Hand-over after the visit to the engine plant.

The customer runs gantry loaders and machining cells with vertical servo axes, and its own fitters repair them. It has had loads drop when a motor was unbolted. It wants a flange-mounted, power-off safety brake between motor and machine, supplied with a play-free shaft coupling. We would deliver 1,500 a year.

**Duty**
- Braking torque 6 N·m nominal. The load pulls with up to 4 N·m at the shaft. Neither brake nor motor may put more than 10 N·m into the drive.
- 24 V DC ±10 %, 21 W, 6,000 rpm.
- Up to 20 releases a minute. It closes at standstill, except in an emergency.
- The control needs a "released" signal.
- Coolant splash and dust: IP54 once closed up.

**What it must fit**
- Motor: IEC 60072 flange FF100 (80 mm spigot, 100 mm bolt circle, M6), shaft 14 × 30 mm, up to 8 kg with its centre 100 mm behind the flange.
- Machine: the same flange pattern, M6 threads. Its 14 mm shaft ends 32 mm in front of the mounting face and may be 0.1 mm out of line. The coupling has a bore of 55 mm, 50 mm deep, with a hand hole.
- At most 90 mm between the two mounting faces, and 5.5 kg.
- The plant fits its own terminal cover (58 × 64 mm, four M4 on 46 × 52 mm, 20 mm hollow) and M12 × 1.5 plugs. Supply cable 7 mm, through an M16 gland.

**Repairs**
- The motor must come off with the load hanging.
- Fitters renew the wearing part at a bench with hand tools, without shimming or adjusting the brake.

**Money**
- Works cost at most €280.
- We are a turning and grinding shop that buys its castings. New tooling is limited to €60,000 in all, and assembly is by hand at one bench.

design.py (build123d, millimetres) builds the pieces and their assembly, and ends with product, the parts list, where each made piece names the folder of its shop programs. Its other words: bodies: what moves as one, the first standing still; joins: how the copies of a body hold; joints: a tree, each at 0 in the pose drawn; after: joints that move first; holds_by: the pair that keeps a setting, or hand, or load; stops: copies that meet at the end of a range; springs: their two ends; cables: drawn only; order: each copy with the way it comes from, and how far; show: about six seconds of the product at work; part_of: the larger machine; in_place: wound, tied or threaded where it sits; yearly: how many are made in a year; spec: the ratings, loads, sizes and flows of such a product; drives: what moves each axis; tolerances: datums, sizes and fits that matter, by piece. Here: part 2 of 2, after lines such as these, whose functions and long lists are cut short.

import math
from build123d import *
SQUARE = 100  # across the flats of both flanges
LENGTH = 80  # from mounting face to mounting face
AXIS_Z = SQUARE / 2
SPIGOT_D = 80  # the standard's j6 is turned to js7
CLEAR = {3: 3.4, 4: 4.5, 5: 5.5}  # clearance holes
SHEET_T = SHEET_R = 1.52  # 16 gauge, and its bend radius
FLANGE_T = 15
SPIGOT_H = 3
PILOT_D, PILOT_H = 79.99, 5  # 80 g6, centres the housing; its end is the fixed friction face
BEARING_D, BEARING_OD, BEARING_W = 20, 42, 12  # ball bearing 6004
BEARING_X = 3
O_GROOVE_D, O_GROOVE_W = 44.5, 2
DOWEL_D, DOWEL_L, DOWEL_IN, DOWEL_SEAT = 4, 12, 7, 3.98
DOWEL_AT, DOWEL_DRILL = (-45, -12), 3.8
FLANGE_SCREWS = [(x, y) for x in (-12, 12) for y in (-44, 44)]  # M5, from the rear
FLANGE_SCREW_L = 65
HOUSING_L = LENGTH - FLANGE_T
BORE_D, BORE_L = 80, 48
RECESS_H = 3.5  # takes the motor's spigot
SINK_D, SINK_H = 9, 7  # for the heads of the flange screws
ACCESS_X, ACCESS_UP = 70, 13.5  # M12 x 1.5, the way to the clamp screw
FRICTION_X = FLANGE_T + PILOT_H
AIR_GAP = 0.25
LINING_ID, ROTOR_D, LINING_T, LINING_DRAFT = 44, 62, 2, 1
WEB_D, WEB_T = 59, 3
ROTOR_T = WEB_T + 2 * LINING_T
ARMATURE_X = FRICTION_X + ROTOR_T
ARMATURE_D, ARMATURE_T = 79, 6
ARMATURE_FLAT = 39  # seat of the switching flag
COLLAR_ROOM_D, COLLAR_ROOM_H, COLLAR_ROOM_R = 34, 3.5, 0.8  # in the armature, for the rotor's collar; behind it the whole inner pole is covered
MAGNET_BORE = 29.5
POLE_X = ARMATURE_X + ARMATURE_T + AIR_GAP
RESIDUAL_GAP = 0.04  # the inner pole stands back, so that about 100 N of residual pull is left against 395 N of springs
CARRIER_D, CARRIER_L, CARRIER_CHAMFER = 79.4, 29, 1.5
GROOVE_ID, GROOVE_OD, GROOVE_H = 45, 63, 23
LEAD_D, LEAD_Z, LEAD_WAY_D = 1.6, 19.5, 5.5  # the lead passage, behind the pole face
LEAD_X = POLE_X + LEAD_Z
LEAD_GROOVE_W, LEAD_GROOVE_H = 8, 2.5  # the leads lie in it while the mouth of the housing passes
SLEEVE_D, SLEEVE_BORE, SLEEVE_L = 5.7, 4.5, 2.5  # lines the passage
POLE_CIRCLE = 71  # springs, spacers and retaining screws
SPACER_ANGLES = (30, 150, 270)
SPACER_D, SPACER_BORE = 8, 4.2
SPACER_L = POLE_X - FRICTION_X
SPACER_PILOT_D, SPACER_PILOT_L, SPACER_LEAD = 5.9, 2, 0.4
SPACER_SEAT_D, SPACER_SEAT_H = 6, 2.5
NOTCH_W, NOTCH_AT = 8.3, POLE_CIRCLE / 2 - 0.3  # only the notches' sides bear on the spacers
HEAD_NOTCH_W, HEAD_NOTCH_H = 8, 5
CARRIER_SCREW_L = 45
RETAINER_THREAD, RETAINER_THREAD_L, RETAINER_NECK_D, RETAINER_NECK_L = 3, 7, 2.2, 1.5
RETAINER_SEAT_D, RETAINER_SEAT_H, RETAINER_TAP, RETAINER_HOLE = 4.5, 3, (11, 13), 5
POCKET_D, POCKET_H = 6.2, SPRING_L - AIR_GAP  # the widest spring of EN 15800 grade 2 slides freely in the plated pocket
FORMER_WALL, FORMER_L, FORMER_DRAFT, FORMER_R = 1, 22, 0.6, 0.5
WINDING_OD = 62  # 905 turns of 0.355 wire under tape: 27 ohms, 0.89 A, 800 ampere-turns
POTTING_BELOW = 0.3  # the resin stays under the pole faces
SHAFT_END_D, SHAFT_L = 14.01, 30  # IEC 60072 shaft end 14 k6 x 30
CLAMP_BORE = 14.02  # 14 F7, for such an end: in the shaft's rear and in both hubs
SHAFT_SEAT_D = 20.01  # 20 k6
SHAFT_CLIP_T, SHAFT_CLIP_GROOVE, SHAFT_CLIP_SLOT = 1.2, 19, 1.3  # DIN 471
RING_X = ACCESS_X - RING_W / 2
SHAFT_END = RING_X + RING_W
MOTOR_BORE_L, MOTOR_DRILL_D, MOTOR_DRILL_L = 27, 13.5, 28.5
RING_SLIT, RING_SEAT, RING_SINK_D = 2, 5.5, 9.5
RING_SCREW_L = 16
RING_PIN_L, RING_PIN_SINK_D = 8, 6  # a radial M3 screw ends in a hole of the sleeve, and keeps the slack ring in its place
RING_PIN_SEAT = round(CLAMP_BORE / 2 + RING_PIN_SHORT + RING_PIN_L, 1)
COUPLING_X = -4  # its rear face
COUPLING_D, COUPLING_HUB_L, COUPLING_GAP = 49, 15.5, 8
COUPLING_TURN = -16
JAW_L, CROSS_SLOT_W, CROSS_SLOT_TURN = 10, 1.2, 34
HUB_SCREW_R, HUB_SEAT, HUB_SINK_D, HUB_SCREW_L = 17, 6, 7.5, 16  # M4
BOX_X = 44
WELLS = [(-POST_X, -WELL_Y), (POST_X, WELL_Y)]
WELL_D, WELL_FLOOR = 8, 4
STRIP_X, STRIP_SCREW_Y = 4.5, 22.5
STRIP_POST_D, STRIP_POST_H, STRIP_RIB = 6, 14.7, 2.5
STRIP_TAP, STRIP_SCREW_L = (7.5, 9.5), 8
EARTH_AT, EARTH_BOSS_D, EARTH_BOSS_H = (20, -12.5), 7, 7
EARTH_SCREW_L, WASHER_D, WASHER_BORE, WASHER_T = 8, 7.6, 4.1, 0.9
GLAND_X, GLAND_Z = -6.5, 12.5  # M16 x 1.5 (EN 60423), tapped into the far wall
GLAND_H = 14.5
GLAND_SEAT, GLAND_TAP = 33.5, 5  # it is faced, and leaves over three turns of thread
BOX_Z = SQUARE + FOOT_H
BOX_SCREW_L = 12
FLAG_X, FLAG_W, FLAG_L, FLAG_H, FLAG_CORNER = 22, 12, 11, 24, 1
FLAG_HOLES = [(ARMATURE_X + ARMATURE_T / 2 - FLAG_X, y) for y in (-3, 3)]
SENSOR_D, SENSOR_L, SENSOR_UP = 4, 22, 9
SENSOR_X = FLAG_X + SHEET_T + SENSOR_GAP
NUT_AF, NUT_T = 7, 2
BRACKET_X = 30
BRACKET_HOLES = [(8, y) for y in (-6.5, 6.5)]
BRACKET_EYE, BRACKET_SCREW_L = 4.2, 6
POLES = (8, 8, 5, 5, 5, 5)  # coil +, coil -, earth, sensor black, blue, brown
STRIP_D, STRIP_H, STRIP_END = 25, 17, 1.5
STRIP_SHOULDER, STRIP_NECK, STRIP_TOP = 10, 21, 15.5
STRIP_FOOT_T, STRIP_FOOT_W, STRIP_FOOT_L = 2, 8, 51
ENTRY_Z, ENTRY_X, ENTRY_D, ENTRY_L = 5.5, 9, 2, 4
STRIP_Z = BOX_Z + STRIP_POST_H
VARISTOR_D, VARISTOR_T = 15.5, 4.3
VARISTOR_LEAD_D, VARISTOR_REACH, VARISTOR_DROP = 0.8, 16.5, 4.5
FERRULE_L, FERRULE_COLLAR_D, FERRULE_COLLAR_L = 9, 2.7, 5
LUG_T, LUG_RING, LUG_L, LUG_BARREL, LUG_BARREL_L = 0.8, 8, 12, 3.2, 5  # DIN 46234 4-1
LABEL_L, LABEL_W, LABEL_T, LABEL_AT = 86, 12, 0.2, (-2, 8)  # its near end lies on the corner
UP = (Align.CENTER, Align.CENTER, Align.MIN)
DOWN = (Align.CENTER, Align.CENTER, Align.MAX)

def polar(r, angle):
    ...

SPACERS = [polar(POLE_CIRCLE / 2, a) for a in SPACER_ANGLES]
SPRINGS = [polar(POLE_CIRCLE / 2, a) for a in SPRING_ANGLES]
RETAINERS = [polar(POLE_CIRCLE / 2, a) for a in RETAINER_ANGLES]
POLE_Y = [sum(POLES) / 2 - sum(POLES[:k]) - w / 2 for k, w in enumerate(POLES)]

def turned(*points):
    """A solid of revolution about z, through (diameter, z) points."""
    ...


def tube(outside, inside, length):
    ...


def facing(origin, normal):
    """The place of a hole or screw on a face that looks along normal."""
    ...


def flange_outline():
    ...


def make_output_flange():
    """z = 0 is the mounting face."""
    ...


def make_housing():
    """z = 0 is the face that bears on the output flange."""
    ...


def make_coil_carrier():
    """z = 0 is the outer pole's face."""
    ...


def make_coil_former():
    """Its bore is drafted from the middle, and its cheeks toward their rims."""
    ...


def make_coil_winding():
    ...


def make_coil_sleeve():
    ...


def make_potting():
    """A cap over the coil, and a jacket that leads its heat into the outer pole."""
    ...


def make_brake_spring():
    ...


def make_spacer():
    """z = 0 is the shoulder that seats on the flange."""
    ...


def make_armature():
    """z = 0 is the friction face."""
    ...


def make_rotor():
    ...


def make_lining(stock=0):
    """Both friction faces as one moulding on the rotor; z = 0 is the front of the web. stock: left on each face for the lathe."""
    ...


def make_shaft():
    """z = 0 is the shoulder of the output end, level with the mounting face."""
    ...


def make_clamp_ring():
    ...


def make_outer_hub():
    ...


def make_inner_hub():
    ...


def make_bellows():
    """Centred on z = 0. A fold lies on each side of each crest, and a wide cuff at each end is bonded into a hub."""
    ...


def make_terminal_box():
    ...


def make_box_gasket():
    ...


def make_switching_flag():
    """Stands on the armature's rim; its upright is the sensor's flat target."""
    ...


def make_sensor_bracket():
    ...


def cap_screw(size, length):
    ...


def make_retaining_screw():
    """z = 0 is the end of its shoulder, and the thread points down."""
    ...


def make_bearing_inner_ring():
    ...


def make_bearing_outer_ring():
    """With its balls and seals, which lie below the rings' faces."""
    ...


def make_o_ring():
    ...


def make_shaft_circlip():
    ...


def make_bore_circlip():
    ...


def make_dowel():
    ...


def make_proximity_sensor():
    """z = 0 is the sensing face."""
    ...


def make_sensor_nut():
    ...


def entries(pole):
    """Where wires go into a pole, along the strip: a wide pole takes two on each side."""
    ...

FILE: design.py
def make_terminal_strip():
    """Spring-clamp strip with fixing flanges: wires go in from both sides, and the clamps are opened from above."""
    length, rib = sum(POLES) + 2 * STRIP_END, 1.2
    half = [(STRIP_D / 2, 0), (STRIP_D / 2, STRIP_SHOULDER), (STRIP_NECK / 2, STRIP_SHOULDER), (STRIP_TOP / 2, STRIP_H)]
    with BuildPart() as strip:
        with BuildSketch(Plane.XZ):
            Polygon(*half, *[(-x, z) for x, z in reversed(half)], align=None)
        extrude(amount=length / 2, both=True)
        with BuildSketch():
            RectangleRounded(STRIP_FOOT_W, STRIP_FOOT_L, 2)
            with Locations((0, -STRIP_SCREW_Y), (0, STRIP_SCREW_Y)):
                Circle(CLEAR[3] / 2, mode=Mode.SUBTRACT)
        extrude(amount=STRIP_FOOT_T)
        for k, (y, width) in enumerate(zip(POLE_Y, POLES)):
            for side in (-1, 1):
                with Locations((side * STRIP_D / 2, y, STRIP_FOOT_T)):
                    Box(STRIP_D - 2 * ENTRY_X, width - rib, STRIP_SHOULDER - STRIP_FOOT_T, align=UP, mode=Mode.SUBTRACT)
                with Locations(*[facing((side * ENTRY_X, at, ENTRY_Z), (side, 0, 0)) for at in entries(k)]):
                    Cylinder(ENTRY_D / 2, ENTRY_L, align=DOWN, mode=Mode.SUBTRACT)
                with Locations(*[(side * 5.3, at, STRIP_H) for at in entries(k)]):
                    Box(2.8, 2.8, 5, align=DOWN, mode=Mode.SUBTRACT)
                with Locations((side * 1.8, y, STRIP_H)):
                    Box(1.2, 1.6, 3, align=DOWN, mode=Mode.SUBTRACT)
    return strip.part


def make_varistor():
    """The disc stands on edge, clear of the supply's entries; a lead on each of its faces points along +x, at z = 0."""
    with BuildPart() as varistor:
        with BuildSketch(Plane.XZ):
            with Locations((0, -VARISTOR_DROP)):
                Circle(VARISTOR_D / 2)
        extrude(amount=VARISTOR_T / 2, both=True)
        fillet(varistor.edges().filter_by(GeomType.CIRCLE), 1.2)
        with BuildSketch(Plane.YZ):
            with GridLocations(entries(0)[1] - entries(1)[0], 0, 2, 1):
                Circle(VARISTOR_LEAD_D / 2)
        extrude(amount=VARISTOR_REACH)
    return varistor.part


def make_ferrule():
    """Crimped on a lead of the varistor; z = 0 is its tip, which the strip's spring clamp grips."""
    neck = FERRULE_L - FERRULE_COLLAR_L
    return turned((VARISTOR_LEAD_D, 0), (ENTRY_D, 0), (ENTRY_D, neck), (FERRULE_COLLAR_D, neck + 1), (FERRULE_COLLAR_D, FERRULE_L),
                  (ENTRY_D, FERRULE_L), (VARISTOR_LEAD_D, neck + 1))


def make_earth_lug():
    """Bare crimp lug M4; the wire leaves along +x."""
    with BuildPart() as lug:
        with BuildSketch():
            Circle(LUG_RING / 2)
            Rectangle(LUG_RING, LUG_BARREL - 0.5, align=(Align.MIN, Align.CENTER))
            Circle(4.3 / 2, mode=Mode.SUBTRACT)
        extrude(amount=LUG_T)
        with BuildSketch(Plane.YZ.offset(LUG_L)):
            with Locations((0, LUG_BARREL / 2)):
                Circle(LUG_BARREL / 2)
                Circle(LUG_BARREL / 2 - LUG_T, mode=Mode.SUBTRACT)
        extrude(amount=-LUG_BARREL_L)
    return lug.part


def make_earth_washer():
    """Split ring, pressed flat."""
    with BuildPart() as washer:
        add(tube(WASHER_D, WASHER_BORE, WASHER_T))
        Box(WASHER_D, 0.4, WASHER_T, align=(Align.MIN, Align.CENTER, Align.MIN), mode=Mode.SUBTRACT)
    return washer.part


def make_cable_gland():
    """Seats on z = 0, with its thread below."""
    with BuildPart() as gland:
        add(turned((0, -6), (14.6, -6), (16, -5.3), (16, 0), (15, 0), (15, 4), (17, 4), (17, 10), (14.5, 13), (11, GLAND_H), (0, GLAND_H)))
        for z, h in ((0, 3), (4, 5.5)):
            with BuildSketch(Plane.XY.offset(z)):
                RegularPolygon(18 / 2, 6, major_radius=False)
            extrude(amount=h)
        add(turned((0, -6), (12, -6), (12, 4), (9, 4), (9, GLAND_H), (0, GLAND_H)), mode=Mode.SUBTRACT)
    return gland.part


def make_rating_label():
    """In the output flange's coordinates: it follows the top edge and bends over the near corner."""
    with BuildPart() as label:
        with BuildSketch():
            offset(flange_outline(), LABEL_T)
            add(flange_outline(), mode=Mode.SUBTRACT)
        extrude(amount=FLANGE_T)
        with BuildSketch(Plane.XZ):
            with Locations(LABEL_AT):
                RectangleRounded(LABEL_L, LABEL_W, 2)
        extrude(amount=-SQUARE, mode=Mode.INTERSECT)
    return label.part


# ---------------------------------------------------------------- places


def on_axis(x, at=(0, 0)):
    """The place of a piece that is built along the shaft's axis; at: across and up from that axis."""
    return Location(Plane(origin=(x, at[0], AXIS_Z + at[1]), x_dir=(0, 1, 0), z_dir=(1, 0, 0)))


def in_box(x, y, z):
    return Location((BOX_X + x, y, BOX_Z + z))


FORMER_X = POLE_X + GROOVE_H - FORMER_L
COUPLING_MID = COUPLING_X - COUPLING_HUB_L - COUPLING_GAP / 2
OUTER_HUB = on_axis(COUPLING_MID - COUPLING_GAP / 2 - COUPLING_HUB_L) * Rot(0, 0, COUPLING_TURN)
INNER_HUB = on_axis(COUPLING_X) * Rot(0, 0, COUPLING_TURN) * Rot(180, 0, 0)
HUB_SCREW = facing((HUB_SCREW_R, HUB_SEAT, JAW_L / 2), (0, 1, 0))
FLAG_Z = AXIS_Z + ARMATURE_FLAT
SENSOR_Z = SQUARE + SENSOR_UP
SENSOR_AT = (0, SENSOR_Z - AXIS_Z)
WIRE_Z = STRIP_Z + ENTRY_Z
FRONT_ENTRY, REAR_ENTRY = (BOX_X + STRIP_X + side * (ENTRY_X - ENTRY_L) for side in (-1, 1))

if __name__ == "__main__":
    spacer, spring, retainer, nut, ferrule = make_spacer(), make_brake_spring(), make_retaining_screw(), make_sensor_nut(), make_ferrule()
    flange_screw, carrier_screw, box_screw = cap_screw(5, FLANGE_SCREW_L), cap_screw(4, CARRIER_SCREW_L), cap_screw(4, BOX_SCREW_L)
    hub_screw, bracket_screw, strip_screw = cap_screw(4, HUB_SCREW_L), cap_screw(3, BRACKET_SCREW_L), cap_screw(3, STRIP_SCREW_L)
    assembly = Compound(children=[
        on_axis(0) * make_output_flange(),  # Output flange-1
        on_axis(FLANGE_T) * make_housing(),  # Housing-1
        on_axis(FLANGE_T - DOWEL_IN, DOWEL_AT) * make_dowel(),  # Dowel-1
        *[on_axis(LENGTH - SINK_H, at) * flange_screw for at in FLANGE_SCREWS],  # Flange screw
        on_axis(BEARING_X + O_GROOVE_W / 2) * make_o_ring(),  # Bearing O-ring-1
        on_axis(BEARING_X) * make_bearing_outer_ring(),  # Bearing outer ring-1
        on_axis(BEARING_X) * make_bearing_inner_ring(),  # Bearing inner ring-1
        on_axis(BEARING_X + BEARING_W) * make_bore_circlip(),  # Bore circlip-1
        on_axis(0) * make_shaft(),  # Shaft-1
        on_axis(BEARING_X - SHAFT_CLIP_T) * make_shaft_circlip(),  # Shaft circlip-1
        on_axis(RING_X) * make_clamp_ring(),  # Clamp ring-1
        facing((ACCESS_X, -RING_SEAT, AXIS_Z + ACCESS_UP), (0, -1, 0)) * cap_screw(5, RING_SCREW_L),  # Clamp screw-1
        facing((ACCESS_X, -RING_PIN_SEAT, AXIS_Z), (0, -1, 0)) * cap_screw(3, RING_PIN_L),  # Ring screw, thread lock-1
        on_axis(FRICTION_X + LINING_T) * make_rotor(),  # Rotor-1
        on_axis(FRICTION_X + LINING_T) * make_lining(),  # Lining-1
        on_axis(ARMATURE_X) * make_armature(),  # Armature-1
        Location((FLAG_X, 0, FLAG_Z)) * make_switching_flag(),  # Switching flag-1
        *[Location((FLAG_X + x, y, FLAG_Z + SHEET_T)) * bracket_screw for x, y in FLAG_HOLES],  # Flag screw, thread lock
        *[facing((POLE_X + RETAINER_SEAT_H, y, AXIS_Z + z), (-1, 0, 0)) * retainer for y, z in RETAINERS],  # Retaining screw, thread lock
        *[on_axis(FRICTION_X, at) * spacer for at in SPACERS],  # Spacer
        on_axis(POLE_X) * make_coil_carrier(),  # Coil carrier-1
        on_axis(FORMER_X) * make_coil_former(),  # Coil former-1
        on_axis(FORMER_X + FORMER_WALL) * make_coil_winding(),  # Coil winding-1
        on_axis(POLE_X + POTTING_BELOW) * make_potting(),  # Potting-1
        Location((LEAD_X, 0, AXIS_Z + CARRIER_D / 2 - LEAD_GROOVE_H - SLEEVE_L)) * make_coil_sleeve(),  # Coil sleeve-1
        *[on_axis(POLE_X - AIR_GAP, at) * spring for at in SPRINGS],  # Brake spring
        *[on_axis(POLE_X + CARRIER_L - HEAD_NOTCH_H, at) * carrier_screw for at in SPACERS],  # Carrier screw, thread lock
        Location((BRACKET_X, 0, SQUARE)) * make_sensor_bracket(),  # Sensor bracket-1
        *[Location((BRACKET_X + x, y, SQUARE + SHEET_T)) * bracket_screw for x, y in BRACKET_HOLES],  # Bracket screw, thread lock
        on_axis(SENSOR_X, SENSOR_AT) * make_proximity_sensor(),  # Proximity sensor-1
        *[on_axis(x, SENSOR_AT) * nut for x in (BRACKET_X - NUT_T, BRACKET_X + SHEET_T)],  # Sensor nut, thread lock
        Location((BOX_X, 0, SQUARE)) * make_box_gasket(),  # Box gasket-1
        in_box(0, 0, 0) * make_terminal_box(),  # Terminal box-1
        *[in_box(x, y, WELL_FLOOR) * box_screw for x, y in WELLS],  # Box screw, thread lock
        in_box(GLAND_X, GLAND_SEAT, GLAND_Z) * Rot(-90, 0, 0) * make_cable_gland(),  # Cable gland-1
        in_box(*EARTH_AT, EARTH_BOSS_H) * Rot(0, 0, 90) * make_earth_lug(),  # Earth lug-1
        in_box(*EARTH_AT, EARTH_BOSS_H + LUG_T) * make_earth_washer(),  # Earth washer-1
        in_box(*EARTH_AT, EARTH_BOSS_H + LUG_T + WASHER_T) * cap_screw(4, EARTH_SCREW_L),  # Earth screw-1
        in_box(STRIP_X, 0, STRIP_POST_H) * make_terminal_strip(),  # Terminal strip-1
        *[in_box(STRIP_X, y, STRIP_POST_H + STRIP_FOOT_T) * strip_screw for y in (-STRIP_SCREW_Y, STRIP_SCREW_Y)],  # Strip screw, thread lock
        Location((FRONT_ENTRY - VARISTOR_REACH, POLE_Y[0] - POLES[0] / 2, WIRE_Z)) * make_varistor(),  # Varistor-1
        *[facing((FRONT_ENTRY, y, WIRE_Z), (-1, 0, 0)) * ferrule for y in (entries(0)[1], entries(1)[0])],  # Ferrule
        INNER_HUB * make_inner_hub(),  # Inner hub-1
        on_axis(COUPLING_MID) * make_bellows(),  # Bellows-1
        OUTER_HUB * make_outer_hub(),  # Outer hub-1
        *[place * HUB_SCREW * hub_screw for place in (INNER_HUB, OUTER_HUB)],  # Hub screw
        on_axis(0) * make_rating_label(),  # Rating label-1
    ])


# ---------------------------------------------------------------- product

X, Y, Z = [1, 0, 0], [0, 1, 0], [0, 0, 1]
FRONT, NEAR, BELOW = [-1, 0, 0], [0, -1, 0], [0, 0, -1]


def copies(piece, count):
    return [f"{piece}-{k + 1}" for k in range(count)]


def made(folder, material, finish, **more):
    return {"folder": folder, "material": material, "finish": finish, **more}


def unit(name, material, finish, grams, **more):
    return {"bought": name, "material": material, "finish": finish, "grams": grams, **more}


def put(names, way, travel):
    return {"put": [names] if isinstance(names, str) else names, "from": way, "travel": travel}


def thread(male, d, pitch, start, end):
    return {"male": male, "d": d, "pitch": pitch, "from": list(start), "to": list(end)}


def held(datums, *features):
    return {"general": "ISO 2768-mK", "datums": datums, "features": list(features)}


def spacer_seats(z):
    return [{"at": [x, y, z], "d": SPACER_SEAT_D, "size": "H11", "position": 0.08} for x, y in SPACERS]


def notch_sides():
    """A point on each side of each of the armature's notches."""
    along, across = POLE_CIRCLE / 2 + 1, NOTCH_W / 2
    return [[*polar(math.hypot(along, across), a + side * math.degrees(math.atan2(across, along))), ARMATURE_T / 2] for a in SPACER_ANGLES for side in (-1, 1)]


def cable(d, finish, *points):
    return {"d": d, "finish": finish, "through": [["frame", list(at), list(way)] for at, way in points]}


CLAMP_BAND = [-0.004, 0.014]
SPLIT = (59.5, -15, 136.5)  # where the sensor cable's sheath ends
LUG_END = (BOX_X + EARTH_AT[0], EARTH_AT[1] + LUG_L - 3, BOX_Z + EARTH_BOSS_H + LUG_BARREL / 2)
ARCH = (((39, -23.5, 130), (0.2, 0, 1)), ((48.5, -20, 138.5), (1, 0.35, 0.1)), (SPLIT, (1, 0.4, -0.6)))
FRICTION_R = (ROTOR_D + LINING_ID) / 4


def out_of_coil(y):
    """A lead's way from its splice on the winding, along the channel, and up through the sleeve and the housing's slot."""
    low, bend = AXIS_Z + (WINDING_OD + LEAD_D) / 2, 3 * LEAD_D
    return ((FORMER_X + 4, y, low), X), ((LEAD_X + 0.5 - bend, y, low), X), ((LEAD_X + 0.5, y, low + bend), Z), ((LEAD_X + 0.5, y, SQUARE + 1), Z)


def into_rear(y, start=61):
    """A lead's last straight, into a rear entry of the strip."""
    return ((start, y, WIRE_Z), FRONT), ((REAR_ENTRY, y, WIRE_Z), FRONT)


product = {
    "name": "Spring-applied safety brake for servo axes, size 100, with bellows coupling",
    "yearly": 1500,
    "part_of": "vertical servo axis of a robot or machine tool",
    "pieces": {
        "Output flange": made("output_flange", "steel C45", "blackened steel"),
        "Housing": made("housing", "cast iron", "#9c9f9c paint"),  # sealed to IP54 only with the lid, the access plug and the motor on
        "Shaft": made("shaft", "alloy steel 42CrMo4", "steel"),
        "Clamp ring": made("clamp_ring", "alloy steel 42CrMo4", "blackened steel"),
        "Rotor": made("rotor", "aluminium 7075-T6", "aluminium"),
        # The lining is an asbestos-free, fibre-filled phenolic friction compound, whose 0.3 (0.24 to 0.42) gives 4.8 to 8.4 N m
        "Lining": made("lining", "bakelite", "#33302c plastic"),
        "Armature": made("armature", "mild steel S235", "steel"),
        "Switching flag": made("switching_flag", "steel DC01", "zinc steel"),
        "Spacer": made("spacer", "steel C45", "steel"),
        "Coil carrier": made("coil_carrier", "mild steel S235", "zinc steel"),
        "Coil former": made("coil_former", "PA6-GF30", "#d8a020 plastic"),
        "Brake spring": made("brake_spring", "spring steel", "steel"),
        "Sensor bracket": made("sensor_bracket", "steel DC01", "zinc steel"),
        "Box gasket": made("box_gasket", "foam", "black rubber"),  # closed-cell EPDM
        "Terminal box": made("terminal_box", "aluminium A380", "#929594 paint",
                             threads=[thread(False, 16, 1.5, (GLAND_X, GLAND_SEAT, GLAND_Z), (GLAND_X, GLAND_SEAT - GLAND_TAP, GLAND_Z))]),
        "Inner hub": made("inner_hub", "aluminium 7075-T6", "aluminium"),
        "Outer hub": made("outer_hub", "aluminium 7075-T6", "aluminium"),
        "Bellows": unit("hydroformed metal bellows 47.5 x 33, two plies of 0.1, 15 N m", "stainless steel 316", "stainless steel", 10),
        "Coil winding": unit("enamelled copper wire 0.355, class F, wound to a magnet coil 24 V 21 W", "copper", "copper", 138),
        "Potting": unit("epoxy potting resin, class F", "epoxy resin", "#8c2a1c plastic", 5),
        "Coil sleeve": unit(f"silicone insulating sleeve 4.5 x 0.6, cut {SLEEVE_L} long", "silicone", "white rubber", 0.03),
        "Bearing outer ring": {"bought": "BEARING 6004"},  # slides in, and is shut in by the lip and the circlip
        "Bearing inner ring": {"bought": "BEARING 6004"},
        "Bearing O-ring": {"bought": "ORING 41.5x1.5", "material": "rubber NBR"},
        "Bore circlip": unit("bore circlip DIN 472 42 x 1.75, groove 44.5 x 1.85", "spring steel", "blackened spring steel", 5.4),
        "Shaft circlip": unit("shaft circlip DIN 471 20 x 1.2, groove 19 x 1.3", "spring steel", "blackened spring steel", 1.3),
        "Dowel": unit("hardened dowel pin 4 m6 x 12, steel, ISO 8734", "hardened steel, 60 HRC", "ground steel", 1.2),
        "Flange screw": {"bought": f"ISO4762 M5x{FLANGE_SCREW_L}"},  # 6 N m
        "Carrier screw, thread lock": {"bought": f"ISO4762 M4x{CARRIER_SCREW_L}"},  # 3 N m
        "Clamp screw": {"bought": f"ISO4762 M5x{RING_SCREW_L}"},  # class 12.9, 10 N m: the clamp holds 25 N m
        "Ring screw, thread lock": {"bought": f"ISO4762 M3x{RING_PIN_L}"},
        "Retaining screw, thread lock": unit("shoulder screw 4 x 10, M3, 12.9", "alloy steel 12.9", "blackened steel", 2.1,
                                             threads=[thread(True, RETAINER_THREAD, 0.5, (0, 0, -RETAINER_NECK_L), (0, 0, -RETAINER_THREAD_L))]),
        "Flag screw, thread lock": {"bought": f"ISO4762 M3x{BRACKET_SCREW_L}"},
        "Hub screw": {"bought": f"ISO4762 M4x{HUB_SCREW_L}"},  # class 12.9, 4.5 N m: each hub holds 28 N m
        "Box screw, thread lock": {"bought": f"ISO4762 M4x{BOX_SCREW_L}"},
        "Earth screw": {"bought": f"ISO4762 M4x{EARTH_SCREW_L}"},
        "Earth washer": unit("spring lock washer M4, DIN 127 B, 4.1 x 7.6 x 0.9", "spring steel", "zinc steel", 0.2),
        "Bracket screw, thread lock": {"bought": f"ISO4762 M3x{BRACKET_SCREW_L}"},
        "Strip screw, thread lock": {"bought": f"ISO4762 M3x{STRIP_SCREW_L}"},
        "Sensor nut, thread lock": {"bought": "ISO4035 M4x0.5"},
        "Proximity sensor": unit("inductive proximity sensor M4 x 0.5, PNP normally open, 10-30 V DC, range 0.6, hysteresis 5 %", "stainless steel", "stainless steel", 2,
                                 threads=[thread(True, SENSOR_D, 0.5, (0, 0, 0), (0, 0, SENSOR_L))]),
        "Terminal strip": unit("spring-clamp terminal strip, 6 poles, 1.5 mm2, 400 V, 18 A, with fixing flanges", "PA6", "#a9aca0 plastic", 17),
        "Varistor": unit("disc varistor S14K30, 38 V DC, 0.1 W", "epoxy", "#3f74c0 plastic", 2),  # 0.25 J a stop: 24 stops a minute
        "Ferrule": unit("insulated wire end ferrule, 0.5 mm2", "copper, tinned", "white plastic", 0.1),
        "Earth lug": unit("bare crimp ring terminal M4, 0.5-1.5 mm2", "copper, tinned", "tin", 0.6),
        "Cable gland": unit("brass cable gland M16 x 1.5, low dome, cable 5 to 9 mm, IP68", "brass", "nickel-plated", 18,
                            threads=[thread(True, 16, 1.5, (0, 0, 0), (0, 0, -6))]),
        "Rating label": unit("self-adhesive polyester label 87 x 12", "PET", "#d5d7dc plastic", 0.3),
    },
    "bodies": {
        "frame": ["Output flange-1", "Housing-1"],
        "shaft": ["Shaft-1", "Bearing inner ring-1", "Shaft circlip-1", "Clamp ring-1", "Clamp screw-1", "Ring screw, thread lock-1",
                  "Inner hub-1", "Bellows-1", "Outer hub-1", *copies("Hub screw", 2)],
        "rotor": ["Rotor-1", "Lining-1"],
        "armature": ["Armature-1", "Switching flag-1", *copies("Flag screw, thread lock", 2)],
    },
    "joins": [
        ["Bearing inner ring-1", "Shaft-1", "press"],
        ["Bore circlip-1", "Output flange-1", "snap"],
        ["Shaft circlip-1", "Shaft-1", "snap"],
        ["Dowel-1", "Output flange-1", "press"],
        ["Lining-1", "Rotor-1", "overmould"],
        ["Coil winding-1", "Coil former-1", "tie"],
        ["Potting-1", "Coil carrier-1", "glue"],
        ["Potting-1", "Coil former-1", "glue"],
        ["Coil sleeve-1", "Coil carrier-1", "press"],
        ["Clamp ring-1", "Shaft-1", "clamp"],
        ["Inner hub-1", "Shaft-1", "clamp"],
        *[[ferrule, other, how] for ferrule in copies("Ferrule", 2) for other, how in (("Varistor-1", "crimp"), ("Terminal strip-1", "clamp"))],
        # toughened epoxy, cured hot on blasted seats: each lap of 400 mm2 carries 0.9 MPa at 8.4 N m
        ["Bellows-1", "Inner hub-1", "glue"],
        ["Bellows-1", "Outer hub-1", "glue"],
        ["Rating label-1", "Output flange-1", "glue"],
    ],
    "joints": [
        {"name": "release", "type": "slide", "on": "frame", "moves": "armature", "at": [ARMATURE_X + ARMATURE_T / 2, 0, AXIS_Z], "axis": X, "range": [0, AIR_GAP]},
        {"name": "shaft", "type": "hinge", "on": "frame", "moves": "shaft", "at": [BEARING_X + BEARING_W / 2, 0, AXIS_Z], "axis": X,
         "after": {"release": AIR_GAP}, "holds_by": ["Lining-1", "Armature-1"]},
        {"name": "rotor float", "type": "slide", "on": "shaft", "moves": "rotor", "at": [FRICTION_X + ROTOR_T / 2, 0, AXIS_Z], "axis": X,
         "range": [0, AIR_GAP], "after": {"release": AIR_GAP}},
    ],
    "stops": [
        {"joint": "release", "at": 0, "between": ["Armature-1", "Lining-1"]},
        {"joint": "release", "at": AIR_GAP, "between": ["Armature-1", "Coil carrier-1"]},
        {"joint": "rotor float", "at": 0, "between": ["Lining-1", "Output flange-1"]},
        {"joint": "rotor float", "at": AIR_GAP, "between": ["Lining-1", "Armature-1"]},
    ],
    "springs": [{"copy": f"Brake spring-{k + 1}", "from": ["frame", [POLE_X + POCKET_H, y, AXIS_Z + z]], "to": ["armature", [POLE_X - AIR_GAP, y, AXIS_Z + z]]}
                for k, (y, z) in enumerate(SPRINGS)],
    # The pot magnet is the only drive. At the air gap it pulls 950 N cold, and 700 N at 120 C and 21.6 V, against 376 to 396 N of springs.
    # At the wear limit, a gap of 0.42, it still pulls 390 N hot against 363 N. The shaft is turned by the machine's own motor.
    "drives": [{"joint": "release", "by": ["Coil carrier-1", "Armature-1"], "rated": 700, "peak": 900, "speed": 5}],
    # Supply, from the machine's control through the gland to the strip's front entries, of which each pole has one free.
    # The brake's own leads go into the rear entries before the strip is screwed down.
    #   24 V DC +-10 %, 0.89 A, fused in the cabinet: poles 1 and 2, two white leads to the coil, the varistor across them.
    #   The stop circuit breaks this rail, and the springs brake.
    #   earth: pole 3, green-yellow lead to the lug on the box, whose screws bond it to the housing.
    #   10-30 V DC, 150 mA at most: pole 6 brown +, pole 5 blue -, pole 4 black "released" signal; grey cable to the proximity sensor.
    "cables": [
        cable(LEAD_D, "white plastic", *out_of_coil(0.85), ((54.5, 6, 107), (0.5, 0.9, 0.2)), ((61, 10, 107.5), (1, 0, 0.1)), ((66.5, 9.5, 111.5), (0.5, -0.1, 1)),
              *into_rear(entries(0)[1], 60)),
        cable(LEAD_D, "white plastic", *out_of_coil(-0.85), ((57.5, 3, 107), (0.8, 0.5, 0.3)), ((62.5, 6.5, 109.5), (1, 0.4, 0.4)), ((66.3, 7.8, 115.5), Z),
              *into_rear(entries(1)[0], 60.3)),
        cable(1.8, "#9db52c plastic", (LUG_END, Y), ((LUG_END[0], -0.5, LUG_END[2]), Y), ((66, 4.5, 117), (0, -0.3, 1)), *into_rear(POLE_Y[2], 59)),
        cable(2.8, "#8b8b84 plastic", ((SENSOR_X + SENSOR_L, 0, SENSOR_Z), X), ((55.5, -6.5, 108.5), (0.3, -1, -0.1)), ((48, -17.5, 106), (-1, -0.1, -0.1)),
              ((36.5, -24, 118.5), (0.2, 0, 1)), *ARCH),
        cable(3.8, "#74736f plastic", ((39.6, -23.3, 132), (0.4, 0.1, 1)), *ARCH[1:]),  # shrink sleeve over the end of the sheath
        *[cable(1.1, colour, (SPLIT, (1, 0.4, -0.9)), ((65.5, (SPLIT[1] + y) / 2, 126.5), BELOW), *into_rear(y))
          for colour, y in zip(("black plastic", "#3f74c0 plastic", "#6b3a28 plastic"), POLE_Y[3:])],
    ],
    "order": [
        {"group": "coil", "steps": [{"put": ["Coil former-1"]}, {"put": ["Coil winding-1"], "in_place": "wound"}]},
        # The leads go down the channel and out through the sleeve ahead of the coil; neutral-cure silicone seals them in it before the pour.
        # The retaining screws take three turns and more before their heads touch the armature, and draw it down on its springs.
        {"group": "magnet", "steps": [{"put": ["Coil carrier-1"]}, put("Coil sleeve-1", Z, 12), put("@coil", FRONT, 30), {"put": ["Potting-1"], "in_place": "poured"},
                                      put(copies("Brake spring", 6), FRONT, 25), put("Armature-1", FRONT, 25), put(copies("Retaining screw, thread lock", 2), FRONT, 25)]},
        {"group": "lined rotor", "steps": [{"put": ["Rotor-1"]}, put("Lining-1", FRONT, 10)]},  # it is moulded round the web
        {"group": "clamp", "steps": [{"put": ["Clamp ring-1"]}, put("Clamp screw-1", NEAR, 35)]},
        {"group": "monitor", "steps": [{"put": ["Sensor bracket-1"]}, put("Proximity sensor-1", X, 30),
                                       put("Sensor nut, thread lock-1", FRONT, 10), put("Sensor nut, thread lock-2", X, 25)]},
        {"group": "suppressor", "steps": [{"put": ["Varistor-1"]}, put(copies("Ferrule", 2), X, 12)]},
        {"group": "strip", "steps": [{"put": ["Terminal strip-1"]}, put("@suppressor", FRONT, 10)]},
        {"group": "coupling", "steps": [{"put": ["Inner hub-1"]}, put("Bellows-1", FRONT, 10), put("Outer hub-1", FRONT, 10)]},
        {"put": ["Output flange-1"]},
        put("Bearing O-ring-1", X, 25),

        put(["Bearing outer ring-1", "Bearing inner ring-1"], X, 25),
        put("Bore circlip-1", X, 15),
        put("Shaft-1", X, 60),
        put("Shaft circlip-1", FRONT, 40),
        put("Dowel-1", X, 20),
        put("@lined rotor", X, 65),  # from here to the housing, the flange lies with its output side down
        put(copies("Spacer", 3), X, 20),
        put("@magnet", X, 65),  # the spacers' pilots are in their seats before the armature meets the lining
        put(copies("Carrier screw, thread lock", 3), X, 50),
        put("@clamp", X, 20),
        put("Ring screw, thread lock-1", NEAR, 20),
        put("Housing-1", X, 70),  # the coil's leads are laid through its window first, and slide along the slot in sight
        put(copies("Flange screw", 4), X, 80),
        put("Switching flag-1", Z, 25),
        put(copies("Flag screw, thread lock", 2), Z, 30),
        put("@monitor", Z, 20),
        put(copies("Bracket screw, thread lock", 2), Z, 25),
        put("Box gasket-1", Z, 20),
        put("Terminal box-1", Z, 20),
        put(copies("Box screw, thread lock", 2), Z, 40),
        put("Cable gland-1", Y, 15),
        put("Earth lug-1", Z, 30),
        put("Earth washer-1", Z, 30),
        put("Earth screw-1", Z, 35),
        put("@strip", Z, 20),
        put(copies("Strip screw, thread lock", 2), Z, 25),
        put("@coupling", FRONT, 35),
        put("Hub screw-1", [0, *polar(1, COUPLING_TURN - 90)], 35),
        put("Hub screw-2", [0, *polar(1, COUPLING_TURN + 90)], 35),
        put("Rating label-1", Z, 10),
    ],
    "show": [
        {"move": {"release": AIR_GAP}, "seconds": 0.4},
        {"move": {"rotor float": AIR_GAP / 2}, "seconds": 0.2},
        {"move": {"shaft": 720}, "seconds": 2.5},
        {"move": {"shaft": 0}, "seconds": 2.5},
        {"move": {"rotor float": 0}, "seconds": 0.2},
        {"move": {"release": 0}, "seconds": 0.4},
    ],
    # Pilot, bore and motor recess keep the motor's seat within 0.08 of run-out to the bearing (IEC 60072).
    # Spacers, armature and the lined rotor, which is faced as one piece, set the air gap to 0.25 +-0.03 at worst.
    "tolerances": {
        "Output flange": held([[0, 47, 0], [0, BEARING_OD / 2, BEARING_X + BEARING_W / 2]],
                              {"at": [0, BEARING_OD / 2, BEARING_X + BEARING_W / 2], "size": "H7", "ra": 0.8},
                              {"at": [0, PILOT_D / 2, FLANGE_T + PILOT_H / 2], "size": "h6", "position": 0.01},
                              {"at": [0, SPIGOT_D / 2, -SPIGOT_H / 2], "size": "js7", "position": 0.03},
                              {"at": [0, 47, FLANGE_T], "place": 0.02}, *spacer_seats(FRICTION_X - SPACER_SEAT_H / 2)),
        "Housing": held([[0, 47, 0], [0, -BORE_D / 2, PILOT_H / 2]],
                        {"at": [0, -BORE_D / 2, PILOT_H / 2], "size": "H6"},
                        {"at": [0, -SPIGOT_D / 2, HOUSING_L - RECESS_H / 2], "size": "H7", "position": 0.02},
                        {"at": [0, 47, HOUSING_L], "place": 0.02}),
        "Shaft": held([[0, BEARING_D / 2 + 1, BEARING_X + BEARING_W], [0, SHAFT_SEAT_D / 2, BEARING_X + BEARING_W / 2]],
                      {"at": [0, SHAFT_SEAT_D / 2, BEARING_X + BEARING_W / 2], "size": [-0.008, 0.005], "ra": 0.4},
                      {"at": [0, SHAFT_END_D / 2, -SHAFT_L / 2], "size": [-0.009, 0.002], "position": 0.02},
                      {"at": [CLAMP_BORE / 2, 0, SHAFT_END - MOTOR_BORE_L / 2], "size": CLAMP_BAND, "position": 0.02}),
        **{hub: held([[0, -JAW_L, 0]], {"at": [0, -CLAMP_BORE / 2, JAW_L / 2], "size": CLAMP_BAND}) for hub in ("Inner hub", "Outer hub")},
        "Coil carrier": held([[*polar(POLE_CIRCLE / 2, 225), 0], [*polar(CARRIER_D / 2, 225), CARRIER_L / 2]],
                             {"at": [0, (MAGNET_BORE + GROOVE_ID) / 4, RESIDUAL_GAP], "place": 0.015}, *spacer_seats(SPACER_SEAT_H / 2)),
        "Spacer": held([[(SPACER_D + SPACER_SEAT_D) / 4, 0, 0], [SPACER_D / 2, 0, SPACER_L / 2]],
                       {"at": [(SPACER_D + SPACER_SEAT_D) / 4, 0, SPACER_L], "place": 0.01}, {"at": [SPACER_D / 2, 0, SPACER_L / 2], "size": "h8"},
                       *[{"at": [SPACER_PILOT_D / 2, 0, z], "size": "h8", "position": 0.01} for z in (-SPACER_PILOT_L / 2, SPACER_L + SPACER_PILOT_L / 2)]),
        "Armature": held([[FRICTION_R, 0, 0], [COLLAR_ROOM_D / 2, 0, COLLAR_ROOM_H / 2]],
                         {"at": [FRICTION_R, 0, ARMATURE_T], "place": 0.01}, *[{"at": at, "place": 0.05} for at in notch_sides()]),
        "Lining": held([[FRICTION_R, 0, -LINING_T]], {"at": [FRICTION_R, 0, WEB_T + LINING_T], "place": 0.01}),
    },
    "spec": {
        "grams": 4900,
        "size": [None, SQUARE, None],
        "volts": 24,
        "watts": 21,
        "rpm": 6000,
        "loads": [{"joint": "shaft", "newton_metres": 8.4}],  # the top of the braking torque's band
        "mates": [["Output flange-1", "PCD 100"], ["Housing-1", "PCD 100"], ["Housing-1", "M12x1.5"]],
    },
}
